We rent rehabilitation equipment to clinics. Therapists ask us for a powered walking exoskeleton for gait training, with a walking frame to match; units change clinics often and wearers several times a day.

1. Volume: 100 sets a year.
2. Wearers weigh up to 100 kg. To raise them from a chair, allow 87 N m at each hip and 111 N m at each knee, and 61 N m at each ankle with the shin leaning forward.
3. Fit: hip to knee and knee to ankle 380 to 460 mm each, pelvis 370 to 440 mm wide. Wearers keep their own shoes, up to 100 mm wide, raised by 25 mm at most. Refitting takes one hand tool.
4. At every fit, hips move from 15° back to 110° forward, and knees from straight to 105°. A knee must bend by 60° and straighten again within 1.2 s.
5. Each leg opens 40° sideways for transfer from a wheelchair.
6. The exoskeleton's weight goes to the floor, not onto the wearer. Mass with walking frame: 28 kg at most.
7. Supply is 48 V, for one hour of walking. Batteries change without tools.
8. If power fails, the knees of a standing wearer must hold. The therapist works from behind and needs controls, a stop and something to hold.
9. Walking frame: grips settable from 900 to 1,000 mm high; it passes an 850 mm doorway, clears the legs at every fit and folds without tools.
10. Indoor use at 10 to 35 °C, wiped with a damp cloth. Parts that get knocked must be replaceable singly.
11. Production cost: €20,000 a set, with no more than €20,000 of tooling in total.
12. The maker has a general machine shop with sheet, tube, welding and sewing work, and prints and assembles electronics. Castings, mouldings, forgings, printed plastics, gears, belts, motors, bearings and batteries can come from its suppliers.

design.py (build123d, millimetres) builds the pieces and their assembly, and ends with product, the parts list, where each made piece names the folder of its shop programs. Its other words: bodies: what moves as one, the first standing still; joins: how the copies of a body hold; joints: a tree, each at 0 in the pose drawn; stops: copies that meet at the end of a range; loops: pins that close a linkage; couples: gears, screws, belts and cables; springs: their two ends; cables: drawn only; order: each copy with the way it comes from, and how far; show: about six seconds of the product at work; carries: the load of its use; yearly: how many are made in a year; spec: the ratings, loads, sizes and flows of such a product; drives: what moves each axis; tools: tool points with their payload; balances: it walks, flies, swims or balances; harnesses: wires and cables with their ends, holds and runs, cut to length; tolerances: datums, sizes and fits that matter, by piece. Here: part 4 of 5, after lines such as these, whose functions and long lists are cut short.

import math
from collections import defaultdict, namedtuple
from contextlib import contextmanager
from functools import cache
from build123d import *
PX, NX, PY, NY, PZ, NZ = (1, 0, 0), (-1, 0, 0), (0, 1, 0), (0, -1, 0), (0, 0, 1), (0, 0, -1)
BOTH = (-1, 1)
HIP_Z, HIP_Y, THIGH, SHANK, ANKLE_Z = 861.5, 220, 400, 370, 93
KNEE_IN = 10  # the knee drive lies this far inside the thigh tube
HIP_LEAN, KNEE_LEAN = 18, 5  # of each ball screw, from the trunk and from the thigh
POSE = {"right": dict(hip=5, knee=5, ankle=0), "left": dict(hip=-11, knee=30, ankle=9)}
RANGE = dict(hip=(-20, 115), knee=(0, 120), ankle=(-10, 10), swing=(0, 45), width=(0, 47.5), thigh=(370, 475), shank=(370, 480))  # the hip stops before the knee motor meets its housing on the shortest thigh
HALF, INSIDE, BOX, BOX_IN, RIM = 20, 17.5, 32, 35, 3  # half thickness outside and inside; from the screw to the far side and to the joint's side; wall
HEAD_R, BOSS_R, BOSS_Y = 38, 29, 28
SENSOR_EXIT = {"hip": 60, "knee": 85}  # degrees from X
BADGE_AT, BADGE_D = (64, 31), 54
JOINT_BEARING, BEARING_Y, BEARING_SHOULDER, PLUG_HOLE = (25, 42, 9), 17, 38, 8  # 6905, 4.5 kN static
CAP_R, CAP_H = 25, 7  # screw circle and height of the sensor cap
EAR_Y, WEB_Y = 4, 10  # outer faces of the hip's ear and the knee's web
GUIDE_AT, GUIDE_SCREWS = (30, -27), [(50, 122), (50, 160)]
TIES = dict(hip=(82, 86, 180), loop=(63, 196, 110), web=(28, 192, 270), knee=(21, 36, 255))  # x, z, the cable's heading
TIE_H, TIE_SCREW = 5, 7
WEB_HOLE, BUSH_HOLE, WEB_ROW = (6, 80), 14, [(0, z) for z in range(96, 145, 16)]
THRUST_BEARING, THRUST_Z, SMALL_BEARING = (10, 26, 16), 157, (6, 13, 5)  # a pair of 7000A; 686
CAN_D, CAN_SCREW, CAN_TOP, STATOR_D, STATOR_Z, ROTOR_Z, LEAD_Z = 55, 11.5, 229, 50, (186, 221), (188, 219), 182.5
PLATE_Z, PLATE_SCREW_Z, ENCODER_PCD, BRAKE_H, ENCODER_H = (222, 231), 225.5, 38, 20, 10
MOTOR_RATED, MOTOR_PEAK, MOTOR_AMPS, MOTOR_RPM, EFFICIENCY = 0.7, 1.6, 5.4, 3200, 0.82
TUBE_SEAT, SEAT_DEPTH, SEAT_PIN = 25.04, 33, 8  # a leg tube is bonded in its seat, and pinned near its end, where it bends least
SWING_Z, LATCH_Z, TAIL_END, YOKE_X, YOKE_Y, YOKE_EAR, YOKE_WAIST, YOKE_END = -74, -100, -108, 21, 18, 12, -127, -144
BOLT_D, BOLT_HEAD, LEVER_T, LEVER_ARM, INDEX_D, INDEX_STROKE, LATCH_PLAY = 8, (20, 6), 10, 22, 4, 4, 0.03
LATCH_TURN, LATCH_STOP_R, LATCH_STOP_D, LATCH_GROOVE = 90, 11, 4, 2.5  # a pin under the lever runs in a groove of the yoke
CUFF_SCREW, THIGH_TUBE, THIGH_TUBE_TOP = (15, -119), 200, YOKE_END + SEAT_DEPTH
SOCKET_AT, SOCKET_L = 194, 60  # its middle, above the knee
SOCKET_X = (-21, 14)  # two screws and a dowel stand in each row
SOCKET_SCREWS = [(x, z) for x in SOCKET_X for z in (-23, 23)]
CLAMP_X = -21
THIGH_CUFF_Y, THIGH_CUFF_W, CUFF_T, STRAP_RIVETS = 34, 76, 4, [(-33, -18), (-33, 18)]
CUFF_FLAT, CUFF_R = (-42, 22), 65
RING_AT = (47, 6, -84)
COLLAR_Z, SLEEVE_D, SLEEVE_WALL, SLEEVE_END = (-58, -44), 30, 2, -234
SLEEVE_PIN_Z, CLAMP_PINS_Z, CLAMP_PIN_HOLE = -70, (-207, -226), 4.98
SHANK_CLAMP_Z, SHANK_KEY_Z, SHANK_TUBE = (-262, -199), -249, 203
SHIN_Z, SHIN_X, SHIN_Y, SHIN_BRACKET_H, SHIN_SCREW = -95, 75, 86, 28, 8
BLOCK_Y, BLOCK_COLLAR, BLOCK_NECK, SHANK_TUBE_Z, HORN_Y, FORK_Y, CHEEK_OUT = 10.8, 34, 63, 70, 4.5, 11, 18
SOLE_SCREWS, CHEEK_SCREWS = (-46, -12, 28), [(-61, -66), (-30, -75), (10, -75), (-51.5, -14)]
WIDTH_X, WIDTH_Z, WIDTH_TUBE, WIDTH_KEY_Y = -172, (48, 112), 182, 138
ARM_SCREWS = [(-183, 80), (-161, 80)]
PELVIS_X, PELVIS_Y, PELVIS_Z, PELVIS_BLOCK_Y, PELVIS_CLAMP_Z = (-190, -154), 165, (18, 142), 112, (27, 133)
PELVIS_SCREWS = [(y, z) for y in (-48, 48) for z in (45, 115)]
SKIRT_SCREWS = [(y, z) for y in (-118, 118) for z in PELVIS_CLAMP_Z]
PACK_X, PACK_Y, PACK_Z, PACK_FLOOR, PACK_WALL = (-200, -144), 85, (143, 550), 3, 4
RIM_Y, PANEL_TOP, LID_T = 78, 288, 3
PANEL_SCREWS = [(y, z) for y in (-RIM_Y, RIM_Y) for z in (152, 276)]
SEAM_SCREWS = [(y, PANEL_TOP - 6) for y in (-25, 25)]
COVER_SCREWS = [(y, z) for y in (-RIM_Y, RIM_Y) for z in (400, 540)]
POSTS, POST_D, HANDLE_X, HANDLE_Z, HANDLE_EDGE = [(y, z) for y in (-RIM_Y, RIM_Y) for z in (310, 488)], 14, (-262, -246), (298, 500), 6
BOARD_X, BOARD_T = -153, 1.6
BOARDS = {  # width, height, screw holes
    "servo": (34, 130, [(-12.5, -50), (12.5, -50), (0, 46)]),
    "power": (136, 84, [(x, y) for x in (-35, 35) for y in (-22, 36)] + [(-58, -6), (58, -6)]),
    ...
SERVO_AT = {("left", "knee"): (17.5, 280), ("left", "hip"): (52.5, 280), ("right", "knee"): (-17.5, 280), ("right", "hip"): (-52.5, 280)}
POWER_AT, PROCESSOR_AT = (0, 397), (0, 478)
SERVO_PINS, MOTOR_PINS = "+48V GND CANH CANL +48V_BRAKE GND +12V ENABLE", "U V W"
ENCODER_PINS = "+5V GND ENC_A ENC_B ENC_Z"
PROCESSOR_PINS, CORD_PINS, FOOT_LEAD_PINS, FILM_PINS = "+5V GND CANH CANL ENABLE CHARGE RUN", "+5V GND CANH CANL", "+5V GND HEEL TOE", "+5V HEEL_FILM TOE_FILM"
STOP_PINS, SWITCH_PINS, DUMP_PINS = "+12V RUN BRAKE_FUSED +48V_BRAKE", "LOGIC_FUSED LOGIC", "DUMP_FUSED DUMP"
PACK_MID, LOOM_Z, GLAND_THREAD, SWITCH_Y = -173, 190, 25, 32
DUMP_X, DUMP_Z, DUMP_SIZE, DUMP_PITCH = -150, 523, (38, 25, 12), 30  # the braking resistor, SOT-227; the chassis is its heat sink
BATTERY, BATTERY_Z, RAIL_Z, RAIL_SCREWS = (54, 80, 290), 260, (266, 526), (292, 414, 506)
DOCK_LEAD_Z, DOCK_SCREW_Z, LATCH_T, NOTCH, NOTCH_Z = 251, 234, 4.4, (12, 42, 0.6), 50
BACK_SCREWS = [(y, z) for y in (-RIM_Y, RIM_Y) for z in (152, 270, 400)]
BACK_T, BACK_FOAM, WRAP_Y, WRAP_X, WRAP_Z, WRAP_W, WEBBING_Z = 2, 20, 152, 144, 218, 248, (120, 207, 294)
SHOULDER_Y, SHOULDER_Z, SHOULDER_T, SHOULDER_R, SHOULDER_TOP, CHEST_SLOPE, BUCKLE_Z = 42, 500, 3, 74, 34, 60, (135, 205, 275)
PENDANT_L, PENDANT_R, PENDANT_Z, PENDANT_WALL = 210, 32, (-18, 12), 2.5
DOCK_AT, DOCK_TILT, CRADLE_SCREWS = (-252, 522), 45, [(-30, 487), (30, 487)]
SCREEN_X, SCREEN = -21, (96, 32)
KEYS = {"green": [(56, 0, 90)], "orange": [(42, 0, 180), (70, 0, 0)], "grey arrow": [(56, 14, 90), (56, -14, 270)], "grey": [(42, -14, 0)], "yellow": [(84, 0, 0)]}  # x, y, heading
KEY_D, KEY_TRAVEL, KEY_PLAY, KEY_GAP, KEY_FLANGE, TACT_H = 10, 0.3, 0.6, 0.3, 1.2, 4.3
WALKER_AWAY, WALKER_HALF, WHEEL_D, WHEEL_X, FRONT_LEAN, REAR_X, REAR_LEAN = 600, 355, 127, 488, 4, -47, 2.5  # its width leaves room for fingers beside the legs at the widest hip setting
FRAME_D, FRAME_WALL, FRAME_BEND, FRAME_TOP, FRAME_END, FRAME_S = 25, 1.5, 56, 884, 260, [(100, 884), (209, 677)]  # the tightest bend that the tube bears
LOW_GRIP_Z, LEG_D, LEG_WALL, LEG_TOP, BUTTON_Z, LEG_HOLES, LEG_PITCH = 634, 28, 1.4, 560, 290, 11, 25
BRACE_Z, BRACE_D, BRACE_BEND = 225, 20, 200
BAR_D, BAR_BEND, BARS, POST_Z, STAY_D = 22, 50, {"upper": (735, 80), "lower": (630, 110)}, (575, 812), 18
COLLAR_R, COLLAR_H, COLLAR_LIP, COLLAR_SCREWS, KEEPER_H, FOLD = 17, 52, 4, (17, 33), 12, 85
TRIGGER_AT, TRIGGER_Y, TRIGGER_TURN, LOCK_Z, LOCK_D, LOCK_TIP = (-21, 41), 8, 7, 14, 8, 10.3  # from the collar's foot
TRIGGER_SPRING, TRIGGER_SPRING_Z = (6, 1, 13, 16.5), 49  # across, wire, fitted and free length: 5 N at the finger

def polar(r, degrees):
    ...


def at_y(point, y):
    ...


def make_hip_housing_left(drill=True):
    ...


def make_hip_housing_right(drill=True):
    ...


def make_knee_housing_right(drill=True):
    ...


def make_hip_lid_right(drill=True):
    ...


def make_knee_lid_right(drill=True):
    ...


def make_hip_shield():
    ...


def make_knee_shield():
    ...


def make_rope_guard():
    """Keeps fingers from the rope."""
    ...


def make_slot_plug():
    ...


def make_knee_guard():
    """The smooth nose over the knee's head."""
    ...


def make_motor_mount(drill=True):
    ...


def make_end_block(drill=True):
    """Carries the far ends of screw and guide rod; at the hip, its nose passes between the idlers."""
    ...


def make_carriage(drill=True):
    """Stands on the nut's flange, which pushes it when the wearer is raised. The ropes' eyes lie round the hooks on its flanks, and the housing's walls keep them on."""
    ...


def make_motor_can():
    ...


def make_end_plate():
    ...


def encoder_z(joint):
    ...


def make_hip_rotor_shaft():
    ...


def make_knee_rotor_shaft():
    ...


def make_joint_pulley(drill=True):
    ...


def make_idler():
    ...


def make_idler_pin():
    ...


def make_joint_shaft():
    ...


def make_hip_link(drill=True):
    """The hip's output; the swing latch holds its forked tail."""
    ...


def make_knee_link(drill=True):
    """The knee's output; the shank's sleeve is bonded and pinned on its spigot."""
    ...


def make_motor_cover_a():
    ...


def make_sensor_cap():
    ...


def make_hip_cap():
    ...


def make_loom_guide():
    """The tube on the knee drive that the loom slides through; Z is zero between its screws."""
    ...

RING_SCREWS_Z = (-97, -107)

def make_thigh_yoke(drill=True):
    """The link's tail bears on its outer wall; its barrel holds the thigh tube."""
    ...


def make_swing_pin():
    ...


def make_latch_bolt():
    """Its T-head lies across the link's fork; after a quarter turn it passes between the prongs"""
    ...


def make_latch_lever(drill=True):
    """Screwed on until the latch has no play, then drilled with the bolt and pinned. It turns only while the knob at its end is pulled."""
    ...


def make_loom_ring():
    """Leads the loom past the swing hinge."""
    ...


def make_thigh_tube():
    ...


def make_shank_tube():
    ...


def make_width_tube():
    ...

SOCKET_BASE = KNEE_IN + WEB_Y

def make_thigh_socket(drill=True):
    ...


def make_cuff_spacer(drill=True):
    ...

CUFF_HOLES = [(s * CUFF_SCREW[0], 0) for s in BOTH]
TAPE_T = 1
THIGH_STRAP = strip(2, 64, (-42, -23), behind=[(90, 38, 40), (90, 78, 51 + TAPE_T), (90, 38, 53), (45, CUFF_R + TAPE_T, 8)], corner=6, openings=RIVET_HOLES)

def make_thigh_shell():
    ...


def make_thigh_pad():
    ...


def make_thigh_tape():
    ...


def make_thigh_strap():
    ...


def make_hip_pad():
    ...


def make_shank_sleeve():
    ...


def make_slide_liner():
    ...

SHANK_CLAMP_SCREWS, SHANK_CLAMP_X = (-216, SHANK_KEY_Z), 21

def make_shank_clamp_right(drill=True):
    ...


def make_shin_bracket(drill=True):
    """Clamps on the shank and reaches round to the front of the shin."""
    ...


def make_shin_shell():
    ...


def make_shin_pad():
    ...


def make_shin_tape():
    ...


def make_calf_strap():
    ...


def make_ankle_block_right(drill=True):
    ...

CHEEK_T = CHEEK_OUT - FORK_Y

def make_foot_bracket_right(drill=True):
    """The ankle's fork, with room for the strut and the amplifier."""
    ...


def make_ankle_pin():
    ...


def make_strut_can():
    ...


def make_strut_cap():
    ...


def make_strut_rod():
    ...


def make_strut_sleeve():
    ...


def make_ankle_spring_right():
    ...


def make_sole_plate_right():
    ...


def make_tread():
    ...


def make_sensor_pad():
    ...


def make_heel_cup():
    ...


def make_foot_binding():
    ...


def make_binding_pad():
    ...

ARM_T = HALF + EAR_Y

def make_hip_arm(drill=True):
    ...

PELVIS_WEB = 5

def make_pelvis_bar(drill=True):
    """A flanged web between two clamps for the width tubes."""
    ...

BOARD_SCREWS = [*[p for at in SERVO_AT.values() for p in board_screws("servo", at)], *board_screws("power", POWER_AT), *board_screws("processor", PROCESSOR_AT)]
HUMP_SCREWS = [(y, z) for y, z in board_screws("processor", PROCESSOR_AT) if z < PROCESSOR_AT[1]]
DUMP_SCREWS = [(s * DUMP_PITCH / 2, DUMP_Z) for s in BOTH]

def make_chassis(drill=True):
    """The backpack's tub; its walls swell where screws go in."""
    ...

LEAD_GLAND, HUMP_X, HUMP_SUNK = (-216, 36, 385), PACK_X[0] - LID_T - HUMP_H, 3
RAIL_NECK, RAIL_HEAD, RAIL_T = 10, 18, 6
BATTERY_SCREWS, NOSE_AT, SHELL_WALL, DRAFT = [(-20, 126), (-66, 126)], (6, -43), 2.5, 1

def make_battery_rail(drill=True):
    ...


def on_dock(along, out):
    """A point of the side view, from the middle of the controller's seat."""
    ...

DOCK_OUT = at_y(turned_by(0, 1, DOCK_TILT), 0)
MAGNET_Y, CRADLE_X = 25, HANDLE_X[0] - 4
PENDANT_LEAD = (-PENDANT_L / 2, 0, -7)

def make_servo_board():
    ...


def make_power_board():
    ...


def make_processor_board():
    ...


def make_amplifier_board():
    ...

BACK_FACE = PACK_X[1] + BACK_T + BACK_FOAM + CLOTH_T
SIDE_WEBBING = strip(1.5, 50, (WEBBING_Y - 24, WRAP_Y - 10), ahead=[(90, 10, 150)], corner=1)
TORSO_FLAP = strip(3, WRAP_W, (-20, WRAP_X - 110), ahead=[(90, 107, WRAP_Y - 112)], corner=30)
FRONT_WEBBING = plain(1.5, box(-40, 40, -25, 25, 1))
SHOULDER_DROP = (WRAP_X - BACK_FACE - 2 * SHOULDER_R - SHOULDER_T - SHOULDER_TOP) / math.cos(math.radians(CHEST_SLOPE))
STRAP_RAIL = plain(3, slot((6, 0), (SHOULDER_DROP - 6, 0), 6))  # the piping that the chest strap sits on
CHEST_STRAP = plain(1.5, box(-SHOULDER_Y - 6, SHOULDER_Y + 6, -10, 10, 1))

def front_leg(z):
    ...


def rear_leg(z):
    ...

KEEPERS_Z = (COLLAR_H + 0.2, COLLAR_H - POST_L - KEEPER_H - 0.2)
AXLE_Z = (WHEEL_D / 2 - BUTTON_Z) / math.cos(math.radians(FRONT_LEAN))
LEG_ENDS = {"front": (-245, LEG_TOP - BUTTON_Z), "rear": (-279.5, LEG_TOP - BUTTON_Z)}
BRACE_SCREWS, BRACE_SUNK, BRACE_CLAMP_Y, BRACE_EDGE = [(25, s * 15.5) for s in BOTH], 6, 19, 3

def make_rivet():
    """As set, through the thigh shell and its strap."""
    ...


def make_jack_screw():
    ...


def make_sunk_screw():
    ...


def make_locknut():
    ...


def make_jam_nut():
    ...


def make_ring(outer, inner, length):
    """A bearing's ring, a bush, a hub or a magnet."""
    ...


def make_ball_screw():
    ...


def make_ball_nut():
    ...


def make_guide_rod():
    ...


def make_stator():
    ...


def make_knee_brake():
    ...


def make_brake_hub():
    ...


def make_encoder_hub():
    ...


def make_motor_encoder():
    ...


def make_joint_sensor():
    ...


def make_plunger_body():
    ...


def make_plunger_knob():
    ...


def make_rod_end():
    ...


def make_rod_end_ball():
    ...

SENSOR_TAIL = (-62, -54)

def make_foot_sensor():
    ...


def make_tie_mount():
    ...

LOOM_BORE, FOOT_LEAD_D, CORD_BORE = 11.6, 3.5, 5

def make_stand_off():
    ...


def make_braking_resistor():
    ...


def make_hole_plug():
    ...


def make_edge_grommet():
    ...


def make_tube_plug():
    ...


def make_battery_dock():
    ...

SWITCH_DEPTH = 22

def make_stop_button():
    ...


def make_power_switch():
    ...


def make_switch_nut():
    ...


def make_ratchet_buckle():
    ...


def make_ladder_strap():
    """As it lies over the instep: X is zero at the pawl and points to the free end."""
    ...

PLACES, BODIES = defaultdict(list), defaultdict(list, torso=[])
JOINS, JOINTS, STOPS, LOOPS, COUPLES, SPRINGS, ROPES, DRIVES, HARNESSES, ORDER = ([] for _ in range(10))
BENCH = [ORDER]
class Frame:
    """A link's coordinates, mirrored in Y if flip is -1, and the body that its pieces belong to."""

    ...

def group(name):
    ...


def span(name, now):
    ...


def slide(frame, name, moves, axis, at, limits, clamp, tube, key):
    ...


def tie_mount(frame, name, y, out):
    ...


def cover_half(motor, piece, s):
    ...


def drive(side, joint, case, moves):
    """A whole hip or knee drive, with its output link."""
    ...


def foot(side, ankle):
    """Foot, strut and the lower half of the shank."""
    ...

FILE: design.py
def leg(side, trunk):
    pose = POSE[side]
    hip = trunk.moved((0, -HIP_Y, 0), body=side + " hip arm")
    link = hip.moved(tilt=-pose["hip"], body=side + " hip link")
    thigh = link.moved(body=side + " thigh")
    knee = thigh.moved((0, KNEE_IN, -THIGH), body=side + " knee drive")
    shank = knee.moved(tilt=pose["knee"], body=side + " shank")
    socket = knee.moved((0, -KNEE_IN, SOCKET_AT))
    latch, knob, knob_at = thigh.moved((0, -YOKE_Y, LATCH_Z), body=side + " swing latch"), side + " latch knob", (0, -LEVER_T, -LEVER_ARM)
    hip_case, knee_case = Frame(hip.place * Rot(0, -HIP_LEAN, 0) * Rot(0, 0, 180), hip.body, -hip.flip), knee.moved(tilt=KNEE_LEAN)
    got = {"hip": drive(side, "hip", hip_case, link.body), "knee": drive(side, "knee", knee_case, shank.body),
           "foot": foot(side, shank.moved((0, 0, -SHANK), body=side + " lower shank")), "thigh": thigh, "shank": shank, "trunk": trunk}
    with group(side + " lower leg"):
        knee.bring(side + " knee drive", PY)
        clamp = socket.fit("Thigh socket", come=NY)
        socket.fit_all("Dowel 6x16", [(x, SOCKET_BASE - 8, 0) for x in SOCKET_X], PY, press=clamp)
        socket.fit_all("Cap screw M5x12", [(x, SOCKET_BASE + 5, z) for x, z in SOCKET_SCREWS], PY)
        knee_case.fit("Edge grommet", at_y(WEB_HOLE, HALF), PY, press=got["knee"]["housing"])
        knee_case.fit("Knee guard", come=PX, glue=got["knee"]["housing"])  # on tape, which is peeled to open the lid
        got.update({name: tie_mount(knee_case, name, y, -1) for name, y in (("loop", -HALF), ("web", WEB_Y))}, knee_tie=tie_mount(knee_case, "knee", -HALF, -1))
        knee_case.fit("Loom guide", (0, 0, (GUIDE_SCREWS[0][1] + GUIDE_SCREWS[1][1]) / 2), come=NY)
        knee_case.fit_all("Button screw M3x6", [at_y(p, -HALF - 3.5) for p in GUIDE_SCREWS], NY)
        sleeve = got["sleeve"] = shank.fit("Shank sleeve", come=NZ, glue=got["knee"]["link"])
        for s in BOTH:
            shank.fit("Dowel 5x8", (s * 7, 0, SLEEVE_PIN_Z), (s, 0, 0), press=got["knee"]["link"])
        shank.fit("Shin bracket", (0, 0, SHIN_Z), come=NZ, travel=170, clamp=sleeve)
        shank.fit("Cap screw M6x25", (CLAMP_X - 1, -11, SHIN_Z), NY)
        shank.bring(side + " foot", NZ, 220)
        JOINS.append([got["foot"]["clamp"], sleeve, "clamp"])
        shank.fit_all("Cap screw M6x25", [(CLAMP_X - 1, -11, z) for z in SHANK_CLAMP_SCREWS], NY)
        shank.fit_all("Dowel 5x8", [(SLEEVE_D / 2 - SLEEVE_WALL, 0, z) for z in CLAMP_PINS_Z], PX, press=got["foot"]["clamp"])
        key = shank.fit("Cap screw M5x12", (SHANK_CLAMP_X, 0, SHANK_KEY_Z), PX)
        slide(shank, side + " shank length", side + " lower shank", NZ, (0, 0, SHANK_KEY_Z), span("shank", SHANK), got["foot"]["clamp"], got["foot"]["tube"], key)
        shell = got["shin shell"] = shank.fit("Shin shell", (SHIN_X, SHIN_Y, SHIN_Z), NX, PY, travel=130)
        shank.fit_all("Button screw M5x12", [(SHIN_X - 3, SHIN_Y, SHIN_Z + s * SHIN_SCREW) for s in BOTH], NX, travel=90)
        shank.fit("Shin pad", (SHIN_X - 3, SHIN_Y, SHIN_Z), NX, PY, travel=130, glue=shell)
        shank.fit_all("Shin tape", [(SHIN_X + TAPE_T, SHIN_Y, SHIN_Z + s * 36) for s in BOTH], NX, PY, come=PX, travel=80, glue=shell)
        shank.fit_all("Calf strap", [(-51, SHIN_Y, SHIN_Z + s * 28) for s in BOTH], PX, PY, come=NX, sew=shell)  # one end opens by hook-and-loop tape
    with group(side + " leg"):
        hip.bring(side + " hip drive", PY)
        arm = hip.fit("Hip arm", (0, EAR_Y - ARM_T / 2, 0), come=NY)
        tubes = hip.fit_all("Width tube", [(WIDTH_X, WIDTH_TUBE - HALF, z) for z in WIDTH_Z], NY, NX, come=PY, glue=arm)
        hip.fit_all("Button screw M6x40", [at_y(p, -HALF) for p in ARM_SCREWS], NY)
        for tube, z in zip(tubes, WIDTH_Z):
            hip.fit("Tube plug", (WIDTH_X, -HALF, z), NY, press=tube)
            hip.fit("Tube plug", (WIDTH_X, WIDTH_TUBE - HALF, z), PY, press=tube)
        hip_case.fit("Hip cap", at_y(BADGE_AT, -HALF), NY, glue=got["hip"]["lid"])
        hip.fit("Hip pad", (0, BOSS_Y + CAP_H, 0), PY, glue=got["hip"]["cap"])  # by hook-and-loop tape
        got["hip_tie"] = tie_mount(hip_case, "hip", HALF, 1)
        link.fit("Hinge bush", (-10, 0, SWING_Z), PX, press=got["hip"]["link"])
        with group(side + " yoke"):
            yoke = thigh.fit("Thigh yoke")
            tube = thigh.fit("Thigh tube", (0, 0, THIGH_TUBE_TOP - THIGH_TUBE), come=NZ, glue=yoke)
            thigh.fit("Dowel 5x40", (-20, 0, THIGH_TUBE_TOP - SEAT_PIN), PX, press=yoke)
            bolt = latch.fit("Latch bolt", z=NY, x=NZ, come=PY)
            lever = latch.fit("Latch lever", z=NY, x=NZ)
            latch.fit("Spring pin 3x16", (-8, -LEVER_T / 2, 0), PX, press=lever)
            stop = latch.fit("Dowel 4x12", (0, -LEVER_T, -LATCH_STOP_R), PY, come=NY, press=lever)
            plunger = latch.unit("Plunger body", "Plunger knob", knob, knob_at, NY)
        thigh.bring(side + " yoke", NZ)
        thigh.fit("Swing pin", (-YOKE_X, 0, SWING_Z), PX, press=yoke)
        thigh.fit("Loom ring", come=PX)
        thigh.fit_all("Button screw M3x8", [(YOKE_X + 4, 0, z) for z in RING_SCREWS_Z], PX)
        thigh.bring(side + " lower leg", NZ, 300)
        key = socket.fit("Cap screw M5x10", (20, 0, 0), PX, travel=20)
        socket.fit_all("Cap screw M6x25", [(CLAMP_X, -11, z) for z in (-9, 9)], NY)
        thigh.fit("Cuff spacer", come=PY)
        cuff = thigh.moved((0, THIGH_CUFF_Y, CUFF_SCREW[1]))
        with group(side + " thigh cuff"):
            shell = got["thigh shell"] = cuff.fit("Thigh shell", z=PY)
            cuff.fit("Thigh tape", (CUFF_FLAT[1] + CUFF_R + TAPE_T, CUFF_R, 0), NX, PY, come=PX, glue=shell)
            cuff.fit("Thigh strap", (0, -THIGH_STRAP.t, 0), PY, come=NZ, travel=90)
            cuff.fit_all("Rivet", [at_y(p, CUFF_T) for p in STRAP_RIVETS], PY, travel=20)
            cuff.fit("Thigh pad", (0, CUFF_T, 0), PY, come=NZ, travel=90, glue=shell)
        cuff.bring(side + " thigh cuff", PY)
        cuff.fit_all("Button screw M5x30", [(x, CUFF_T, 0) for x, _ in CUFF_HOLES], PY)
    link.joint(side + " swing", "hinge", thigh.body, (-link.flip, 0, 0), (0, 0, SWING_Z), range=RANGE["swing"], after={knob: INDEX_STROKE, latch.body: LATCH_TURN}, holds_by=[bolt, got["hip"]["link"]])
    thigh.joint(latch.body, "hinge", latch.body, NY, (0, -YOKE_Y, LATCH_Z), range=[0, LATCH_TURN], after={knob: INDEX_STROKE}, holds_by=[plunger[1], yoke])
    STOPS.extend({"joint": latch.body, "at": end, "between": [stop, yoke]} for end in (0, LATCH_TURN))
    latch.joint(knob, "slide", knob, NY, knob_at, range=[0, INDEX_STROKE], holds_by=plunger)
    STOPS.extend({"joint": knob, "at": end, "between": plunger} for end in (0, INDEX_STROKE))
    slide(thigh, side + " thigh length", knee.body, NZ, (0, 0, SOCKET_AT - THIGH), span("thigh", THIGH), clamp, tube, key)
    return {**got, "tubes": tubes}


def battery(side, trunk):
    pack = Frame(trunk.moved((PACK_MID, -PACK_Y, BATTERY_Z + BATTERY[2] / 2)).place * Rot(0, 0, 90 - 90 * trunk.flip), side + " battery")
    with group(pack.body):
        case = pack.fit("Battery shell")
        pack.fit("Cell pack", come=NX)
        pack.fit("Battery shell", z=NZ, x=NX, come=NX)
        for s in BOTH:
            pack.fit_all("Tapping screw", [(s * SHELL_WALL, y, s * z) for y, z in BATTERY_SCREWS], (s, 0, 0))
    pack.bring(pack.body, PZ, 320)
    top = trunk.moved((PACK_MID, -RIM_Y, PACK_Z[1]))
    latch = top.moved(body=side + " battery latch").fit("Battery latch")
    washer = top.fit("Wave washer", (0, 0, LATCH_T + 0.05))
    top.fit("Shoulder screw")
    top.joint(side + " battery latch", "hinge", side + " battery latch", (0, 0, -top.flip), holds_by=[washer, latch])
    top.joint(pack.body, "slide", pack.body, PZ, range=[0, RAIL_Z[1] - BATTERY_Z], comes_out=True, after={side + " battery latch": 90}, holds_by="hand")
    STOPS.append({"joint": pack.body, "at": 0, "between": [case, PACK[side, "dock"]]})


def controller(trunk):
    face = Plane(at_y(on_dock(0, -PENDANT_Z[0]), 0), x_dir=NY, z_dir=DOCK_OUT)
    frame, got = Frame(trunk.place * face.location, trunk.body), {}
    with group("keypad"):
        got["board"] = frame.fit("Keypad board", (0, 0, -BOARD_T))
        frame.fit("Display", (SCREEN_X, 0, 0), solder=got["board"])
        keys = {f"key {k}": key for k, key in enumerate([(kind, (x, y, 0), angle) for kind, spots in KEYS.items() for x, y, angle in spots], 1)}
        switches = {name: frame.unit("Tact switch", "Tact plunger", name, at) for name, (_, at, _) in keys.items()}
        JOINS.extend([case, got["board"], "solder"] for case, _ in switches.values())
    with group("controller"):
        front = frame.fit("Controller front")
        for name, (kind, at, angle) in keys.items():
            cap = frame.moved(body=name).fit("Key " + kind, at, x=(*polar(1, angle), 0), come=NZ)
            # The key lies on the plunger, which the switch's dome returns; only the key lifts by its play
            frame.joint(name, "slide", name, NZ, at, range=[-KEY_PLAY, KEY_TRAVEL], holds_by=switches[name])
            STOPS.extend([{"joint": name, "at": -KEY_PLAY, "between": [cap, front]}, {"joint": name, "at": KEY_TRAVEL, "between": switches[name]}])
        frame.bring("keypad", NZ)
        back = frame.fit("Controller back", come=NZ)
        frame.fit_all("Tapping screw", [(*p, -3.6) for p in BOARDS["keypad"][2]], NZ)
        got["boot"] = frame.fit("Cord boot", (PENDANT_LEAD[0] - 1, 0, PENDANT_LEAD[2]), NX, press=back)
        got["magnets"] = frame.fit_all("Dock magnet", [(s * MAGNET_Y, 0, PENDANT_Z[0]) for s in BOTH], come=NZ, glue=back)
    return {**got, "frame": frame}


def backpack(trunk, sides):
    got = {"chassis": trunk.fit("Chassis"), "pelvis": trunk.fit("Pelvis bar", come=NX)}
    for half in sides.values():
        half.fit("Edge grommet", (PACK_MID, 13 - PACK_Y, DOCK_LEAD_Z), PY, travel=20, press=got["chassis"])
    trunk.fit_all("Cap screw M6x14", [(PELVIS_X[1] - PELVIS_WEB, *p) for p in PELVIS_SCREWS], NX)
    for key, piece, at in [*[(k, "Servo board", at) for k, at in SERVO_AT.items()], ("power", "Power board", POWER_AT), ("processor", "Processor board", PROCESSOR_AT)]:
        got[key] = trunk.fit(piece, (BOARD_X, *at), NX, NY)
    trunk.fit_all("Button screw M3x8", [(BOARD_X - BOARD_T, *p) for p in BOARD_SCREWS if p not in HUMP_SCREWS], NX)
    trunk.fit_all("Stand-off", [(BOARD_X - BOARD_T, *p) for p in HUMP_SCREWS], NX)
    got["resistor"] = trunk.fit("Braking resistor", (DUMP_X, 0, DUMP_Z), NX, PY)  # on heat paste
    trunk.fit_all("Button screw M4x8", [(DUMP_X - 2.5, *p) for p in DUMP_SCREWS], NX)
    for piece, s in (("Stop button", -1), ("Power switch", 1)):
        got[piece] = trunk.fit(piece, (PACK_MID, s * SWITCH_Y, PACK_Z[1]))
        trunk.fit("Switch nut", (PACK_MID, s * SWITCH_Y, PACK_Z[1] - PACK_WALL), NZ, travel=25)
    for side, half in sides.items():
        wall = half.moved((PACK_MID, -PACK_Y, 0))
        wall.fit("Battery rail", (0, 0, BATTERY_Z), come=NY)
        wall.fit_all("Button screw M4x10", [(0, 2.5 - RAIL_T, z) for z in RAIL_SCREWS], NY)
        got[side, "dock"] = wall.fit("Battery dock", (0, 0, BATTERY_Z), come=NY)
        wall.fit_all("Button screw M4x10", [(x, -4, DOCK_SCREW_Z) for x in (-10, 10)], NY)
    return got


def covers(trunk, legs, pendant):
    for side, got in legs.items():
        for joint in ("hip", "knee"):
            cover_half(got[joint]["leads"], "Ducted cover", -1)
        frame = got["foot"]["frame"]
        frame.fit("Ankle cheek " + side, (0, -FORK_Y - CHEEK_T / 2, 0), come=NY)
        frame.fit_all("Button screw M4x16", [at_y(p, -CHEEK_OUT) for p in CHEEK_SCREWS], NY)
    rear = trunk.fit("Rear cover", come=NX)
    boot = trunk.fit("Cord boot", LEAD_GLAND, NZ, travel=20, press=rear)
    trunk.fit_all("Button screw M3x8", [(HUMP_X + HUMP_SUNK, *p) for p in HUMP_SCREWS], NX)
    trunk.fit("Ribbed panel", come=NX)
    trunk.fit_all("Button screw M4x10", [(PACK_X[0] - LID_T, *p) for p in PANEL_SCREWS + COVER_SCREWS], NX)
    trunk.fit_all("Tapping screw", [(PACK_X[0] - LID_T, *p) for p in SEAM_SCREWS], NX)
    trunk.fit("Pelvis cover", come=NX)
    trunk.fit_all("Button screw M4x10", [(PELVIS_X[0] - 2.5, *p) for p in SKIRT_SCREWS], NX)
    trunk.fit_all("Handle post", [(PACK_X[0], *p) for p in POSTS], NX)
    handle = trunk.fit("Handle frame", come=NX)
    trunk.fit_all("Cap screw M6x70", [(HANDLE_X[0] + 6, *p) for p in POSTS], NX, travel=90)
    cradle = trunk.fit("Cradle", come=NX)
    trunk.fit_all("Button screw M4x10", [(CRADLE_X, *p) for p in CRADLE_SCREWS], NX)
    magnets = trunk.fit_all("Dock magnet", [at_y(on_dock(0, -3), -s * MAGNET_Y) for s in BOTH], DOCK_OUT, PY, glue=cradle)
    trunk.bring("controller", DOCK_OUT)
    JOINS.extend([a, b, "magnet"] for a, b in zip(magnets, pendant["magnets"]))
    return {"boot": boot, "handle": handle}


def body_harness(trunk, sides):
    x = PACK_X[1]
    with group("back board"):
        back = trunk.fit("Back board", (x, 0, 0), PX, PY)
        straps = {side: half.fit_all("Side webbing", [(x - SIDE_WEBBING.t, 0, z) for z in WEBBING_Z], PX, NY, come=NY) for side, half in sides.items()}
    trunk.bring("back board", PX, 400)
    trunk.fit_all("Button screw M4x8", [(x + BACK_T, *p) for p in BACK_SCREWS], PX)
    foam = trunk.fit("Back pad", (x + BACK_T, 0, 0), PX, PY, glue=back)  # by hook-and-loop tape, so that the screws can be reached
    with group("back cover"):
        facing = trunk.fit("Back cover", (x, 0, 0), PX, PY, glue=foam)
        for name, spots in (("Lumbar", [(BACK_FACE, s * 90, 235) for s in BOTH]), ("Sacral", [(BACK_FACE, 0, 125)])):
            trunk.fit_all(name + " pad", spots, PX, PY)
            trunk.fit_all(name + " cover", spots, PX, PY, sew=facing)
        trunk.fit("Pelvic flap", (BACK_FACE, 0, 12), PX, PY, sew=facing)
    trunk.bring("back cover", PX, 400)
    flaps, rails = [], []
    crown = SHOULDER_R + SHOULDER_T
    on_chest = lambda frame: frame.moved((BACK_FACE + crown + SHOULDER_TOP, 0, SHOULDER_Z), CHEST_SLOPE).moved((0, 0, crown))
    for side, half in sides.items():
        flaps.append(half.fit("Torso flap", (0, -WRAP_Y, WRAP_Z), PY, come=PX))  # past sitting upright, the thigh cuff pushes its cloth aside
        half.fit("Flap lining", (0, TORSO_FLAP.t - WRAP_Y, WRAP_Z), PY, come=PZ, travel=280, glue=flaps[-1])
        JOINS.extend([cloth, strap, "sew"] for strap in straps[side] for cloth in (flaps[-1], facing))
        strap = half.fit("Shoulder strap", (BACK_FACE, -SHOULDER_Y, SHOULDER_Z), PX, PZ, come=PZ, travel=160, sew=facing)
        JOINS.append([strap, flaps[-1], "sew"])  # it opens and is set at the ladder lock
        half.fit("Shoulder pad", (BACK_FACE + SHOULDER_T, -SHOULDER_Y, SHOULDER_Z), PX, PZ, come=NZ, glue=strap)
        half.fit("Ladder lock", (WRAP_X + SHOULDER_T, -SHOULDER_Y, 338), PX, sew=strap)
        half.fit("Ladder lock", (BACK_FACE + SHOULDER_R + SHOULDER_T + SHOULDER_TOP / 2, -SHOULDER_Y, SHOULDER_Z + SHOULDER_R + SHOULDER_T), sew=strap)
        rails.append(on_chest(half).fit("Strap rail", (0, -SHOULDER_Y, 0), sew=strap))
    chest = on_chest(trunk).moved((0.7 * SHOULDER_DROP, 0, STRAP_RAIL.t))
    strap = chest.fit("Chest strap", x=PY, sew=rails[0])
    JOINS.append([strap, rails[1], "sew"])  # it parts at its ladder lock
    chest.fit("Ladder lock", (0, 0, CHEST_STRAP.t), x=PY, sew=strap)
    for z in BUCKLE_Z:
        webbing = trunk.fit("Front webbing", (WRAP_X, 0, z), PX, PY, sew=flaps[0])
        JOINS.append([webbing, flaps[1], "sew"])  # it is two straps that part at the buckle
        trunk.fit("Buckle", (WRAP_X + FRONT_WEBBING.t, 0, z), PX, PY, sew=webbing)


def trigger(side, post, collar):
    """The folding latch on one post."""
    lever, seat_x = post.moved(body=side + " trigger"), 1 - COLLAR_R
    spring = post.fit("Trigger spring", (seat_x, 0, TRIGGER_SPRING_Z), NX)
    with group(lever.body):
        arm = lever.fit("Trigger")
        pin = lever.fit("Dowel 8x14", (-LOCK_TIP, 0, LOCK_Z), NX, come=PX, glue=arm)
    post.bring(lever.body, NX)
    post.fit("Dowel 4x24", at_y(TRIGGER_AT, -TRIGGER_Y - 4), PY, glue=collar)
    post.joint(lever.body, "hinge", lever.body, (0, post.flip, 0), at_y(TRIGGER_AT, 0), range=[0, TRIGGER_TURN])
    STOPS.extend({"joint": lever.body, "at": end, "between": [arm, collar]} for end in (0, TRIGGER_TURN))
    SPRINGS.append({"copy": spring, "from": [post.body, post.point((seat_x, 0, TRIGGER_SPRING_Z))], "to": [lever.body, post.point((seat_x - TRIGGER_SPRING[2], 0, TRIGGER_SPRING_Z))]})
    return pin


def walker():
    floor = Frame(Location(), "walker")
    halves = {side: Frame(floor.place, side + " walker side", flip).moved((0, -WALKER_HALF, 0)) for side, flip in (("right", 1), ("left", -1))}
    on_front = lambda frame, z: frame.moved(at_y(front_leg(z), 0), -FRONT_LEAN)
    on_rear = lambda frame, z: frame.moved(at_y(rear_leg(z), 0), REAR_LEAN)
    on_post = lambda frame: on_front(frame, POST_Z[1]).moved((0, 0, -COLLAR_H))
    with group("walker"):
        cross = on_post(floor)
        upper, lower = (Vector(reach, 0, z - POST_Z[1] + COLLAR_H) for z, reach in BARS.values())
        slant = tuple((upper - lower).normalized())
        stay = cross.fit("Bar stay", tuple(lower), slant, (slant[2], 0, -slant[0]))
        bars = [cross.fit(name + " bar", (0, 0, at.Z), come=tuple(s * v for v in slant), weld=stay) for name, at, s in (("Upper", upper, 1), ("Lower", lower, -1))]
        posts = cross.fit_all("Walker post", [(0, s * WALKER_HALF, 0) for s in BOTH], come=NX)
        JOINS.extend([post, bar, "weld"] for post in posts for bar in bars)
        for (side, half), tube in zip(halves.items(), posts):
            hinge, front, rear = on_post(half), on_front(half, BUTTON_Z), on_rear(half, BUTTON_Z)
            post = hinge.moved(body=floor.body)
            collar = post.fit("Latch collar", glue=tube)
            post.fit_all("Button screw M3x4", [(COLLAR_R - 0.3, 0, z) for z in COLLAR_SCREWS], PX, travel=20)  # they only clock the bonded collar: 0.3 N m, with thread locker

            def keeper(z, travel):
                name = hinge.fit("Keeper ring", (0, 0, z), come=NZ, travel=travel)
                hinge.fit("Spring pin 3x30", (15, 0, z + KEEPER_H / 2), NX, press=frame)
                return name

            with group(side + " side frame"):
                frame = half.fit("Side frame", z=NY)
                low, high = (Vector(at_y(p, 0)) for p in (rear_leg(LOW_GRIP_Z), FRAME_S[1]))
                rise = (high - low).normalized()
                grips = [half.copy("Hand grip", (193, 0, FRAME_TOP), PX), half.copy("Rising grip", tuple(low + rise * 46), tuple(rise), PY)]
                BENCH[-1].append({"put": grips, "along": frame})
                JOINS.extend([grip, frame, "press"] for grip in grips)
                lug = keeper(KEEPERS_Z[0], 600)
            post.bring(side + " side frame", PZ, 600)
            keeper(KEEPERS_Z[1], 340)
            lock = trigger(side, post, collar)
            for hole in (front, rear):
                hole.fit("Snap button", come=NZ, travel=100, snap=frame)
            post.joint(side + " fold", "hinge", half.body, (0, 0, -post.flip), range=[-FOLD, FOLD], after={"walker": WALKER_AWAY, side + " trigger": TRIGGER_TURN}, holds_by=[lock, frame])
            STOPS.extend({"joint": side + " fold", "at": s * FOLD, "between": [lug, collar]} for s in BOTH)
            ahead, behind, front_tube = on_front(half, BRACE_Z), on_rear(half, BRACE_Z), front.fit("Front leg", come=NZ, travel=340)
            tee = ahead.fit("Brace clamp", x=NX, come=NZ, travel=220, clamp=front_tube)
            brace = half.fit("Side brace", z=NY, come=at_y(polar(-1, FRONT_LEAN), 0), clamp=tee)
            tee, rear_tube = behind.fit("Brace clamp", come=NX, clamp=brace), rear.fit("Rear leg", come=NZ, travel=380)
            JOINS.append([tee, rear_tube, "clamp"])
            rear.fit("Leg tip", (0, 0, LEG_ENDS["rear"][0]), come=NZ, press=rear_tube)
            for clamp, way in ((ahead, -1), (behind, 1)):
                clamp.fit_all("Cap screw M6x35", [(way * x, BRACE_SUNK - BRACE_CLAMP_Y, z) for x, z in BRACE_SCREWS], NY)
                clamp.fit_all("Clamp nut", [(way * x, BRACE_CLAMP_Y - BRACE_SUNK, z) for x, z in BRACE_SCREWS], PY)
            front.fit("Axle plug", come=NZ)
            front.unit("Wheel sleeve", "Wheel", side + " wheel", (0, -LEG_D / 2, AXLE_Z), NY)
            front.fit("Cap screw M8x70", (0, -LEG_D / 2 - 30, AXLE_Z), NY, travel=80)
            front.fit("Axle nut", (0, LEG_D / 2, AXLE_Z), PY)
            front.joint(side + " wheel", "hinge", side + " wheel", (0, front.flip, 0), (0, -LEG_D / 2 - 15, AXLE_Z))
    floor.bring("walker", PX, 700)


TRUNK = Frame(Pos(0, 0, HIP_Z), "torso")
SIDES = {"right": TRUNK, "left": Frame(TRUNK.place, TRUNK.body, -1)}
PACK = backpack(TRUNK, SIDES)
LEGS = {side: leg(side, half) for side, half in SIDES.items()}
for side, half in SIDES.items():
    half.bring(side + " leg", NY, 250)
    PACK[side, "gland"] = half.fit("Loom gland", (PACK_MID, -PACK_Y, LOOM_Z), NY, travel=20)  # its halves close round the loom once the plugs are through
    key = half.fit("Cap screw M5x8", (PELVIS_X[0], -WIDTH_KEY_Y, WIDTH_Z[1]), NX)
    half.fit_all("Cap screw M6x25", [(PELVIS_X[0] + 7, -WIDTH_KEY_Y, z) for z in PELVIS_CLAMP_Z], NX)
    slide(half, side + " hip width", side + " hip arm", NY, (WIDTH_X, -WIDTH_KEY_Y, WIDTH_Z[1]), RANGE["width"], PACK["pelvis"], LEGS[side]["tubes"][1], key)
PENDANT = controller(TRUNK)
PACK.update(covers(TRUNK, LEGS, PENDANT))
for side, half in SIDES.items():
    battery(side, half)
body_harness(TRUNK, SIDES)
walker()
TRUNK.joint("walker", "slide", "walker", PX, range=[0, WALKER_AWAY], loose=True)  # it stands free on the floor and the wearer pushes it


# ================================================================ Wiring

BUS_AMPS = 8.5  # Micro-Fit contacts for AWG18


def plug(board, ref, **more):
    return {"board": board, "ref": ref, "keyed": "label", **more}


def lead(frame, on, at, out, by="lead", row=None):
    return {"on": on, "by": by, "at": frame.point(at), "out": frame.way(out), **({"row": frame.way(row)} if row else {})}


def hold(frame, at, along, **how):
    return {"at": frame.point(at), "along": frame.way(along), **how}


def tied(frame, name, mount, y):
    x, z, angle = TIES[name]
    return hold(frame, (x, y, z), at_y(polar(1, angle), 0), tie=mount)


def via(frame, *points):
    return [frame.point(p) for p in points]


def covered(cover, *run):
    return {"via": run, "cover": cover}


def wires(nets, a, b, size, amps, first=1):
    """Pin to pin from a's first pin on."""
    colours = {"+48V": "red", "+48V_BRAKE": "violet", "+12V": "orange", "+5V": "red", "GND": "black"}
    return [[net, f"{a}.{first + k}", f"{b}.{k + 1}", f"{size} {colours.get(net, ('blue', 'white', 'yellow', 'green')[k % 4])}", amps] for k, net in enumerate(nets.split())]


def outward(r, z=0):
    """A point in the plane through a motor's axis and its duct."""
    return (*polar(r, 225), z)


def motor_plug(got, out):
    return lead(got["leads"], got["mount"], outward(37.8, LEAD_Z - 30), out, "MR30", polar(1, 135) + (0,))


def drive_wiring(side, joint, got):
    """From a servo board's plugs to the motor, its encoder and the joint's sensor."""
    motor, case, board, y = got["leads"], got["case"], PACK[side, joint], SERVO_AT["right", joint][0]
    toward = lambda r, y=0, turn=0: at_y(polar(r, SENSOR_EXIT[joint] + turn), y)
    power, feedback, stator, encoder, sensor, screen, root = (f"{joint}_{n}" for n in ("power", "feedback", "motor", "encoder", "sensor", "screen", "root"))
    top = encoder_z(joint) + 6
    return {
        "ends": {power: plug(board, "J2"), feedback: plug(board, "J3"), stator: {**motor_plug(got, NZ), "mates": f"{side.capitalize()} {joint} motor lead.b"},
                 screen: {"by": "strip", "body": motor.body, **hold(motor, outward(31.5, 209), PZ)},
                 encoder: lead(motor, got["encoder"], outward(13, top), outward(1), "JST GH 5", polar(1, 135) + (0,)),
                 sensor: lead(case, got["sensor"], toward(12, BOSS_Y + 2.5), toward(1), "JST SH 3", toward(1, turn=90))},
        "holds": {root: hold(SIDES[side], (PACK_MID, y - 18, LOOM_Z), NY)},
        "runs": [[power, 80, *via(SIDES[side], (-186, y, 230), (-191, y + 3, 212), (-181, y - 1, 194)), root],
                 [feedback, 125, *via(SIDES[side], (-178, y + 3, 218), (-184, y + 10, 203), (-177, y, 191)), root],
                 [screen, top - 200, *via(motor, outward(29, top - 4)), encoder]],
        "wires": wires(MOTOR_PINS, power, stator, "AWG16 silicone", MOTOR_AMPS) + wires(ENCODER_PINS, screen, encoder, "AWG28 flex", 0.05),
        "cables": [{"kind": "5x0.08 screened robot cable", "d": 2.8, "from": feedback, "to": screen,
                    "cores": [[net, str(k), str(k), colour, 0.05] for k, net, colour in zip(range(1, 6), ENCODER_PINS.split(), ("brown", "blue", "white", "green", "yellow"))]},
                   {"kind": "3x0.08 screened robot cable", "d": 2.6, "from": feedback, "to": sensor,
                    "cores": [["+5V", "7", "1", "brown", 0.02], ["GND", "8", "2", "blue", 0.02], ["ANGLE", "6", "3", "white", 0.01]]}]}


def leg_loom(side, got):
    trunk, thigh, shank, foot = got["trunk"], got["thigh"], got["shank"], got["foot"]
    hip, knee, motor = got["hip"]["case"], got["knee"]["case"], got["knee"]["leads"]
    upper, lower = (drive_wiring(side, joint, got[joint]) for joint in ("hip", "knee"))
    on_sleeve = lambda angle, z: hold(shank, (*polar((SLEEVE_D + FOOT_LEAD_D) / 2, angle), z), NZ, tie=got["sleeve"])
    return {
        "name": side.capitalize() + " leg loom", "after": f"@{side} leg",
        "ends": {**upper["ends"], **lower["ends"], "foot": plug(foot["board"], "J1"),
                 "brake": lead(motor, got["knee"]["brake"], (*polar(23, 225), PLATE_Z[1] + 8), outward(1), "JST PH 2", polar(1, 135) + (0,))},
        "holds": {**upper["holds"], **lower["holds"], "gland": hold(trunk, (PACK_MID, -PACK_Y - 6, LOOM_Z), NY, by=PACK[side, "gland"]),
                  "hip_tie": tied(hip, "hip", got["hip_tie"], HALF + TIE_H + LOOM_BORE / 2), "hip_fork": hold(hip, (62, 31, 86), NX),
                  "loop_tie": tied(knee, "loop", got["loop"], -HALF - TIE_H - 4.5), "knee_fork": hold(knee, (57.2, -29.5, 212), at_y(polar(1, 110), 0)),
                  "web_tie": tied(knee, "web", got["web"], WEB_Y - TIE_H - 2.5), "web_fork": hold(knee, (22, -2, 130), NZ),
                  "knee_tie": tied(knee, "knee", got["knee_tie"], -HALF - TIE_H - FOOT_LEAD_D / 2),
                  "shank_tie": on_sleeve(270, -68), "calf_tie": on_sleeve(180, -150),
                  "ankle_tie": hold(foot["ankle"], (-(BLOCK_COLLAR + FOOT_LEAD_D) / 2, 0, BLOCK_NECK + 9), NZ, tie=foot["block"])},
        "runs": [*upper["runs"], *lower["runs"], ["knee_root", 35, "hip_root"],
                 covered("braid", "hip_root", 20.5, "gland", 260, *via(trunk, (-169, -150, 194), (-150, -180, 165), (-146, -183, 100), (-135, -188, 60)), "hip_tie", 20, "hip_fork"),
                 covered("braid", "hip_fork", 870, *via(hip, (10, 20, 84), (-38, 8, 52)), *via(thigh, (62, 6, -20), RING_AT, (48, -8, -140)),
                         *via(knee, (*GUIDE_AT, 185), (*GUIDE_AT, 100), (48, -29, 35), (92, -31, 8), (140, -31, 70), (110, -31, 135), (76, -30, 168)), "loop_tie", 17, "knee_fork"),
                 covered("braid", "hip_fork", 75, *via(hip, (44, 29, 96), (37, 28, 122)), "hip_motor"),
                 ["hip_fork", 145, *via(hip, (45, 27, 96), (45, 23, 135), (45, 23, 168), (47, 27, 188)), "hip_screen"],
                 ["hip_fork", 105, *via(hip, (42, 31, 74), (22, 30.5, 38)), "hip_sensor"],
                 covered("braid", "knee_fork", 39, "knee_motor"),
                 ["knee_fork", 110, *via(motor, (-18, -24, 140), (-18, -24, 166), (-17, -27, 185)), "knee_screen"],
                 ["knee_fork", 148, *via(motor, (-22, -22, 140), (-22, -22, 166), (-27, -19, 185), (-24, -21, 209), (-23, -22, 231)), "brake"],
                 covered("braid", "knee_fork", 95, *via(knee, (47, -25, 232), (36, -12, 234), (29, -2, 215)), "web_tie", 63, "web_fork"),
                 ["web_fork", 135, *via(knee, (11, -1, 98), at_y(WEB_HOLE, 15), (4, 29, 58)), "knee_sensor"],
                 covered("sleeve", "web_fork", 105, *via(knee, (19, -12, 100), (19, -26, 76)), "knee_tie", 125, *via(knee, (10, -34, 5)), *via(shank, (2, -38, -26), (0, -24, -50)), "shank_tie",
                         92, *via(shank, (-2, -23, SHIN_Z), (-11, -15, -126)), "calf_tie"),
                 # The loop behind the shank is the slack for its length.
                 covered("sleeve", "calf_tie", 280, *via(shank, (-30, 0, -176), (-80, 0, -186), (-118, 0, -224), (-80, 0, -262), (-32, 0, -274)), "ankle_tie"),
                 covered("sleeve", "ankle_tie", 185, *via(foot["ankle"], (-34, 0, 50)), *via(foot["frame"], (-57, 0, 20), (-75, 1, -24), (-68, 2, -43)), "foot")],
        "wires": [*upper["wires"], *lower["wires"], *wires(FOOT_LEAD_PINS, "knee_feedback", "foot", "AWG28 flex", 0.01, 9), *wires("+48V_BRAKE BRAKE", "knee_feedback", "brake", "AWG26 flex", 0.15, 13)],
        "cables": upper["cables"] + lower["cables"]}


def link_lead(name, after, a, b, run, cores, **holds):
    return {"name": name, "after": after, "ends": {"a": a, "b": b}, "holds": holds, "runs": [["a", *run, "b"]], "wires": cores}

def wiring():
    for side, half in SIDES.items():
        film = LEGS[side]["foot"]
        HARNESSES.extend([
            leg_loom(side, LEGS[side]),
            link_lead(side.capitalize() + " film lead", film["sensor"], lead(film["plate"], film["sensor"], (SENSOR_TAIL[0] + 3, SENSOR_TAIL[1], 1.2), PZ), plug(film["board"], "J2"),
                      [80, *via(film["frame"], (-62, 23, -64), (-73, 14, -53), (-68, 3, -50))], wires(FILM_PINS, "a", "b", "AWG28 flex", 0.01)),
            link_lead(side.capitalize() + " battery lead", PACK[side, "dock"], lead(half, PACK[side, "dock"], (PACK_MID, -PACK_Y, DOCK_LEAD_Z), PY),
                      plug(PACK["power"], "J1" if side == "left" else "J2", fitted_in_place=True),
                      [80, *via(half, (PACK_MID, -63, 258)), "wall", 120, *via(half, (-180, -70, 360), (-191, -63, 396))],
                      wires("MID PACKS" if side == "left" else "GND MID", "a", "b", "AWG14 silicone", 15), wall=hold(half, (PACK_MID, -69, 305), PZ, by="tape", on=PACK["chassis"]))])
    for k, (side, joint) in enumerate(SERVO_AT, 3):
        got = LEGS[side][joint]
        HARNESSES.append(link_lead(f"{side.capitalize()} {joint} motor lead", got["lid"], lead(got["leads"], got["stator"], outward(22.5, LEAD_Z), outward(1)),
                                   {**motor_plug(got, PZ), "fitted_in_place": True, "mates": f"{side.capitalize()} leg loom.{joint}_motor"},
                                   [33, *via(got["leads"], outward(31, LEAD_Z), outward(38, 176))], wires(MOTOR_PINS, "a", "b", "AWG18 silicone", MOTOR_AMPS)))
        HARNESSES.append(link_lead(f"{side.capitalize()} {joint} bus", PACK["processor"], plug(PACK["power"], f"J{k}", amps=BUS_AMPS), plug(PACK[side, joint], "J1", amps=BUS_AMPS), [45],
                                   [[f"FEED{k}>+48V", "a.1", "b.1", "AWG18 silicone red", MOTOR_AMPS], ["GND", "a.2", "b.2", "AWG18 silicone black", MOTOR_AMPS],
                                    *wires(SERVO_PINS, "a", "b", "AWG22 silicone", 0.3)[2:]]))
    HARNESSES.append(link_lead("Processor bus", PACK["processor"], plug(PACK["power"], "J7"), plug(PACK["processor"], "J1"), [42], wires(PROCESSOR_PINS, "a", "b", "AWG26", 0.3)))
    for piece, s, ref, nets in (("Stop button", -1, "J8", STOP_PINS), ("Power switch", 1, "J9", SWITCH_PINS)):
        HARNESSES.append(link_lead(piece + " lead", PACK["right", "dock"], lead(TRUNK, PACK[piece], (PACK_MID, s * SWITCH_Y, PACK_Z[1] - SWITCH_DEPTH), NZ, "solder"), plug(PACK["power"], ref),
                                   [110, *via(TRUNK, (-178, s * 24, 445))], wires(nets, "a", "b", "AWG24", 0.5)))
    HARNESSES.append(link_lead("Resistor lead", PACK["right", "dock"], lead(TRUNK, PACK["resistor"], (DUMP_X - DUMP_SIZE[2], 0, DUMP_Z - 6), NX, "screw"), plug(PACK["power"], "J10"),
                               [110, *via(TRUNK, (-186, 10, 515), (-188, 50, 513)), "wall", 125, *via(TRUNK, (-180, 60, 455), (-190, 44, 412))], wires(DUMP_PINS, "a", "b", "AWG20 silicone", 2.8),
                               wall=hold(TRUNK, (PACK_MID, 70, 488), NZ, by="tape", on=PACK["chassis"])))
    HARNESSES.append({
        "name": "Controller cord", "after": "@left leg",
        "ends": {"a": plug(PACK["processor"], "J2"), "b": {**plug(PENDANT["board"], "J1"), "after": "@controller"}},
        "holds": {"pack": hold(TRUNK, (*LEAD_GLAND[:2], LEAD_GLAND[2] - 7), NZ, by=PACK["boot"]), "hand": hold(PENDANT["frame"], (PENDANT_LEAD[0] - 8, 0, PENDANT_LEAD[2]), PX, by=PENDANT["boot"])},
        "runs": [["a", 125, *via(TRUNK, (-200, 35, 455), (-215, 36, 420)), "pack"],
                 covered("spiral", "pack", 390, *via(TRUNK, (-217, 52, 336), (-222, 100, 328), (-240, 150, 360), (-255, 170, 450), (-260, 158, 518)), "hand"), ["hand", 45, "b"]],
        "cables": [{"kind": "4x0.14 cable", "d": CORD_BORE, "from": "a", "to": "b",
                    "cores": [[net, str(k), str(k), colour, 0.1] for k, net, colour in zip(range(1, 5), CORD_PINS.split(), ("brown", "blue", "yellow", "green"))]}]})


wiring()

if __name__ == "__main__":
    assembly = Compound(children=[
        *[place * make_chassis() for place in PLACES["Chassis"]],  # Chassis
        *[place * make_pelvis_bar() for place in PLACES["Pelvis bar"]],  # Pelvis bar
        *[place * make_edge_grommet() for place in PLACES["Edge grommet"]],  # Edge grommet
        *[place * make_servo_board() for place in PLACES["Servo board"]],  # Servo board
        *[place * make_power_board() for place in PLACES["Power board"]],  # Power board
        *[place * make_processor_board() for place in PLACES["Processor board"]],  # Processor board
        *[place * make_stand_off() for place in PLACES["Stand-off"]],  # Stand-off
        *[place * make_braking_resistor() for place in PLACES["Braking resistor"]],  # Braking resistor
        *[place * make_stop_button() for place in PLACES["Stop button"]],  # Stop button
        *[place * make_switch_nut() for place in PLACES["Switch nut"]],  # Switch nut
        *[place * make_power_switch() for place in PLACES["Power switch"]],  # Power switch
        *[place * make_battery_rail() for place in PLACES["Battery rail"]],  # Battery rail
        *[place * make_battery_dock() for place in PLACES["Battery dock"]],  # Battery dock
        *[place * make_ball_screw() for place in PLACES["Ball screw"]],  # Ball screw
        *[place * make_ball_nut() for place in PLACES["Ball nut"]],  # Ball nut
        *[place * make_carriage() for place in PLACES["Carriage"]],  # Carriage
        *[place * make_ring(8, 6.05, 15) for place in PLACES["Guide bush"]],  # Guide bush
        *[place * make_motor_mount() for place in PLACES["Motor mount"]],  # Motor mount
        *[place * make_ring(THRUST_BEARING[1], 15.6, THRUST_BEARING[2]) for place in PLACES["Thrust bearing"]],  # Thrust bearing
        *[place * make_ring(15.5, THRUST_BEARING[0], THRUST_BEARING[2]) for place in PLACES["Thrust bearing inner"]],  # Thrust bearing inner
        *[place * make_locknut() for place in PLACES["Locknut"]],  # Locknut
        *[place * make_guide_rod() for place in PLACES["Guide rod"]],  # Guide rod
        *[place * make_ring(13, 8.3, 5) for place in PLACES["Small bearing"]],  # Small bearing
        *[place * make_ring(8.2, 6, 5) for place in PLACES["Small bearing inner"]],  # Small bearing inner
        *[place * make_end_block() for place in PLACES["End block"]],  # End block
        *[place * make_motor_can() for place in PLACES["Motor can"]],  # Motor can
        *[place * make_stator() for place in PLACES["Stator"]],  # Stator
        *[place * make_hip_rotor_shaft() for place in PLACES["Hip rotor shaft"]],  # Hip rotor shaft
        *[place * make_ring(29, 20, ROTOR_Z[1] - ROTOR_Z[0]) for place in PLACES["Rotor"]],  # Rotor
        *[place * make_end_plate() for place in PLACES["End plate"]],  # End plate
        *[place * make_motor_encoder() for place in PLACES["Motor encoder"]],  # Motor encoder
        *[place * make_encoder_hub() for place in PLACES["Encoder hub"]],  # Encoder hub
        *[place * make_hip_link() for place in PLACES["Hip link"]],  # Hip link
        *[place * make_joint_shaft() for place in PLACES["Joint shaft"]],  # Joint shaft
        *[place * make_ring(6, 0, 3) for place in PLACES["Sensor magnet"]],  # Sensor magnet
        *[place * make_joint_pulley() for place in PLACES["Joint pulley"]],  # Joint pulley
        *[place * make_hip_housing_right() for place in PLACES["Hip housing right"]],  # Hip housing right
        *[place * make_idler() for place in PLACES["Idler"]],  # Idler
        *[place * make_ring(10.03, 8.02, 6) for place in PLACES["Idler bush"]],  # Idler bush
        *[place * make_ring(JOINT_BEARING[1], 30.1, JOINT_BEARING[2]) for place in PLACES["Joint bearing"]],  # Joint bearing
        *[place * make_ring(30, JOINT_BEARING[0], JOINT_BEARING[2]) for place in PLACES["Joint bearing inner"]],  # Joint bearing inner
        *[place * make_idler_pin() for place in PLACES["Idler pin"]],  # Idler pin
        *[place * make_rope_guard() for place in PLACES["Rope guard"]],  # Rope guard
        *[place * make_slot_plug() for place in PLACES["Slot plug"]],  # Slot plug
        *[place * make_hip_shield() for place in PLACES["Hip shield"]],  # Hip shield
        *[place * make_hip_lid_right() for place in PLACES["Hip lid right"]],  # Hip lid right
        *[place * make_hole_plug() for place in PLACES["Hole plug"]],  # Hole plug
        *[place * make_jack_screw() for place in PLACES["Jack screw"]],  # Jack screw
        *[place * make_joint_sensor() for place in PLACES["Joint sensor"]],  # Joint sensor
        *[place * make_sensor_cap() for place in PLACES["Sensor cap"]],  # Sensor cap
        *[place * make_motor_cover_a() for place in PLACES["Motor cover a"]],  # Motor cover a
        *[place * make_knee_rotor_shaft() for place in PLACES["Knee rotor shaft"]],  # Knee rotor shaft
        *[place * make_knee_brake() for place in PLACES["Knee brake"]],  # Knee brake
        *[place * make_brake_hub() for place in PLACES["Brake hub"]],  # Brake hub
        *[place * make_knee_link() for place in PLACES["Knee link"]],  # Knee link
        *[place * make_knee_housing_right() for place in PLACES["Knee housing right"]],  # Knee housing right
        *[place * make_knee_shield() for place in PLACES["Knee shield"]],  # Knee shield
        *[place * make_knee_lid_right() for place in PLACES["Knee lid right"]],  # Knee lid right
        *[place * make_strut_rod() for place in PLACES["Strut rod"]],  # Strut rod
        *[place * make_ankle_spring_right() for place in PLACES["Ankle spring right"]],  # Ankle spring right
        *[place * make_strut_sleeve() for place in PLACES["Strut sleeve"]],  # Strut sleeve
        *[place * make_strut_cap() for place in PLACES["Strut cap"]],  # Strut cap
        *[place * make_jam_nut() for place in PLACES["Jam nut"]],  # Jam nut
        *[place * make_rod_end() for place in PLACES["Rod end"]],  # Rod end
        *[place * make_rod_end_ball() for place in PLACES["Rod end ball"]],  # Rod end ball
        *[place * make_strut_can() for place in PLACES["Strut can"]],  # Strut can
        *[place * make_foot_bracket_right() for place in PLACES["Foot bracket right"]],  # Foot bracket right
        *[place * make_ankle_pin() for place in PLACES["Ankle pin"]],  # Ankle pin
        *[place * make_amplifier_board() for place in PLACES["Amplifier board"]],  # Amplifier board
        *[place * make_ankle_block_right() for place in PLACES["Ankle block right"]],  # Ankle block right
        *[place * make_ring(12.03, 10.02, 20) for place in PLACES["Hinge bush"]],  # Hinge bush
        *[place * make_shank_tube() for place in PLACES["Shank tube"]],  # Shank tube
        *[place * make_shank_clamp_right() for place in PLACES["Shank clamp right"]],  # Shank clamp right
        *[place * make_slide_liner() for place in PLACES["Slide liner"]],  # Slide liner
        *[place * make_sole_plate_right() for place in PLACES["Sole plate right"]],  # Sole plate right
        *[place * make_tread() for place in PLACES["Tread"]],  # Tread
        *[place * make_foot_sensor() for place in PLACES["Foot sensor"]],  # Foot sensor
        *[place * make_sensor_pad() for place in PLACES["Sensor pad"]],  # Sensor pad
        *[place * make_heel_cup() for place in PLACES["Heel cup"]],  # Heel cup
        *[place * make_sunk_screw() for place in PLACES["Sunk screw"]],  # Sunk screw
        *[place * make_foot_binding() for place in PLACES["Foot binding"]],  # Foot binding
        *[place * make_ratchet_buckle() for place in PLACES["Ratchet buckle"]],  # Ratchet buckle
        *[place * make_ladder_strap() for place in PLACES["Ladder strap"]],  # Ladder strap
        *[place * make_binding_pad() for place in PLACES["Binding pad"]],  # Binding pad
        *[place * make_thigh_socket() for place in PLACES["Thigh socket"]],  # Thigh socket
        *[place * make_knee_guard() for place in PLACES["Knee guard"]],  # Knee guard
        *[place * make_tie_mount() for place in PLACES["Tie mount"]],  # Tie mount
        *[place * make_loom_guide() for place in PLACES["Loom guide"]],  # Loom guide
        *[place * make_shank_sleeve() for place in PLACES["Shank sleeve"]],  # Shank sleeve
        *[place * make_shin_bracket() for place in PLACES["Shin bracket"]],  # Shin bracket
        *[place * make_shin_shell() for place in PLACES["Shin shell"]],  # Shin shell
        *[place * make_shin_pad() for place in PLACES["Shin pad"]],  # Shin pad
        *[place * make_shin_tape() for place in PLACES["Shin tape"]],  # Shin tape
        *[place * make_calf_strap() for place in PLACES["Calf strap"]],  # Calf strap
        *[place * make_hip_arm() for place in PLACES["Hip arm"]],  # Hip arm
        *[place * make_width_tube() for place in PLACES["Width tube"]],  # Width tube
        *[place * make_tube_plug() for place in PLACES["Tube plug"]],  # Tube plug
        *[place * make_hip_cap() for place in PLACES["Hip cap"]],  # Hip cap
        *[place * make_hip_pad() for place in PLACES["Hip pad"]],  # Hip pad
        *[place * make_thigh_yoke() for place in PLACES["Thigh yoke"]],  # Thigh yoke
        *[place * make_thigh_tube() for place in PLACES["Thigh tube"]],  # Thigh tube
        *[place * make_latch_bolt() for place in PLACES["Latch bolt"]],  # Latch bolt
        *[place * make_latch_lever() for place in PLACES["Latch lever"]],  # Latch lever
        *[place * make_plunger_body() for place in PLACES["Plunger body"]],  # Plunger body
        *[place * make_plunger_knob() for place in PLACES["Plunger knob"]],  # Plunger knob
        *[place * make_swing_pin() for place in PLACES["Swing pin"]],  # Swing pin
        *[place * make_loom_ring() for place in PLACES["Loom ring"]],  # Loom ring
        *[place * make_cuff_spacer() for place in PLACES["Cuff spacer"]],  # Cuff spacer
        *[place * make_thigh_shell() for place in PLACES["Thigh shell"]],  # Thigh shell
        *[place * make_thigh_tape() for place in PLACES["Thigh tape"]],  # Thigh tape
        *[place * make_thigh_strap() for place in PLACES["Thigh strap"]],  # Thigh strap
        *[place * make_rivet() for place in PLACES["Rivet"]],  # Rivet
        *[place * make_thigh_pad() for place in PLACES["Thigh pad"]],  # Thigh pad
        *[place * make_hip_housing_left() for place in PLACES["Hip housing left"]],  # Hip housing left
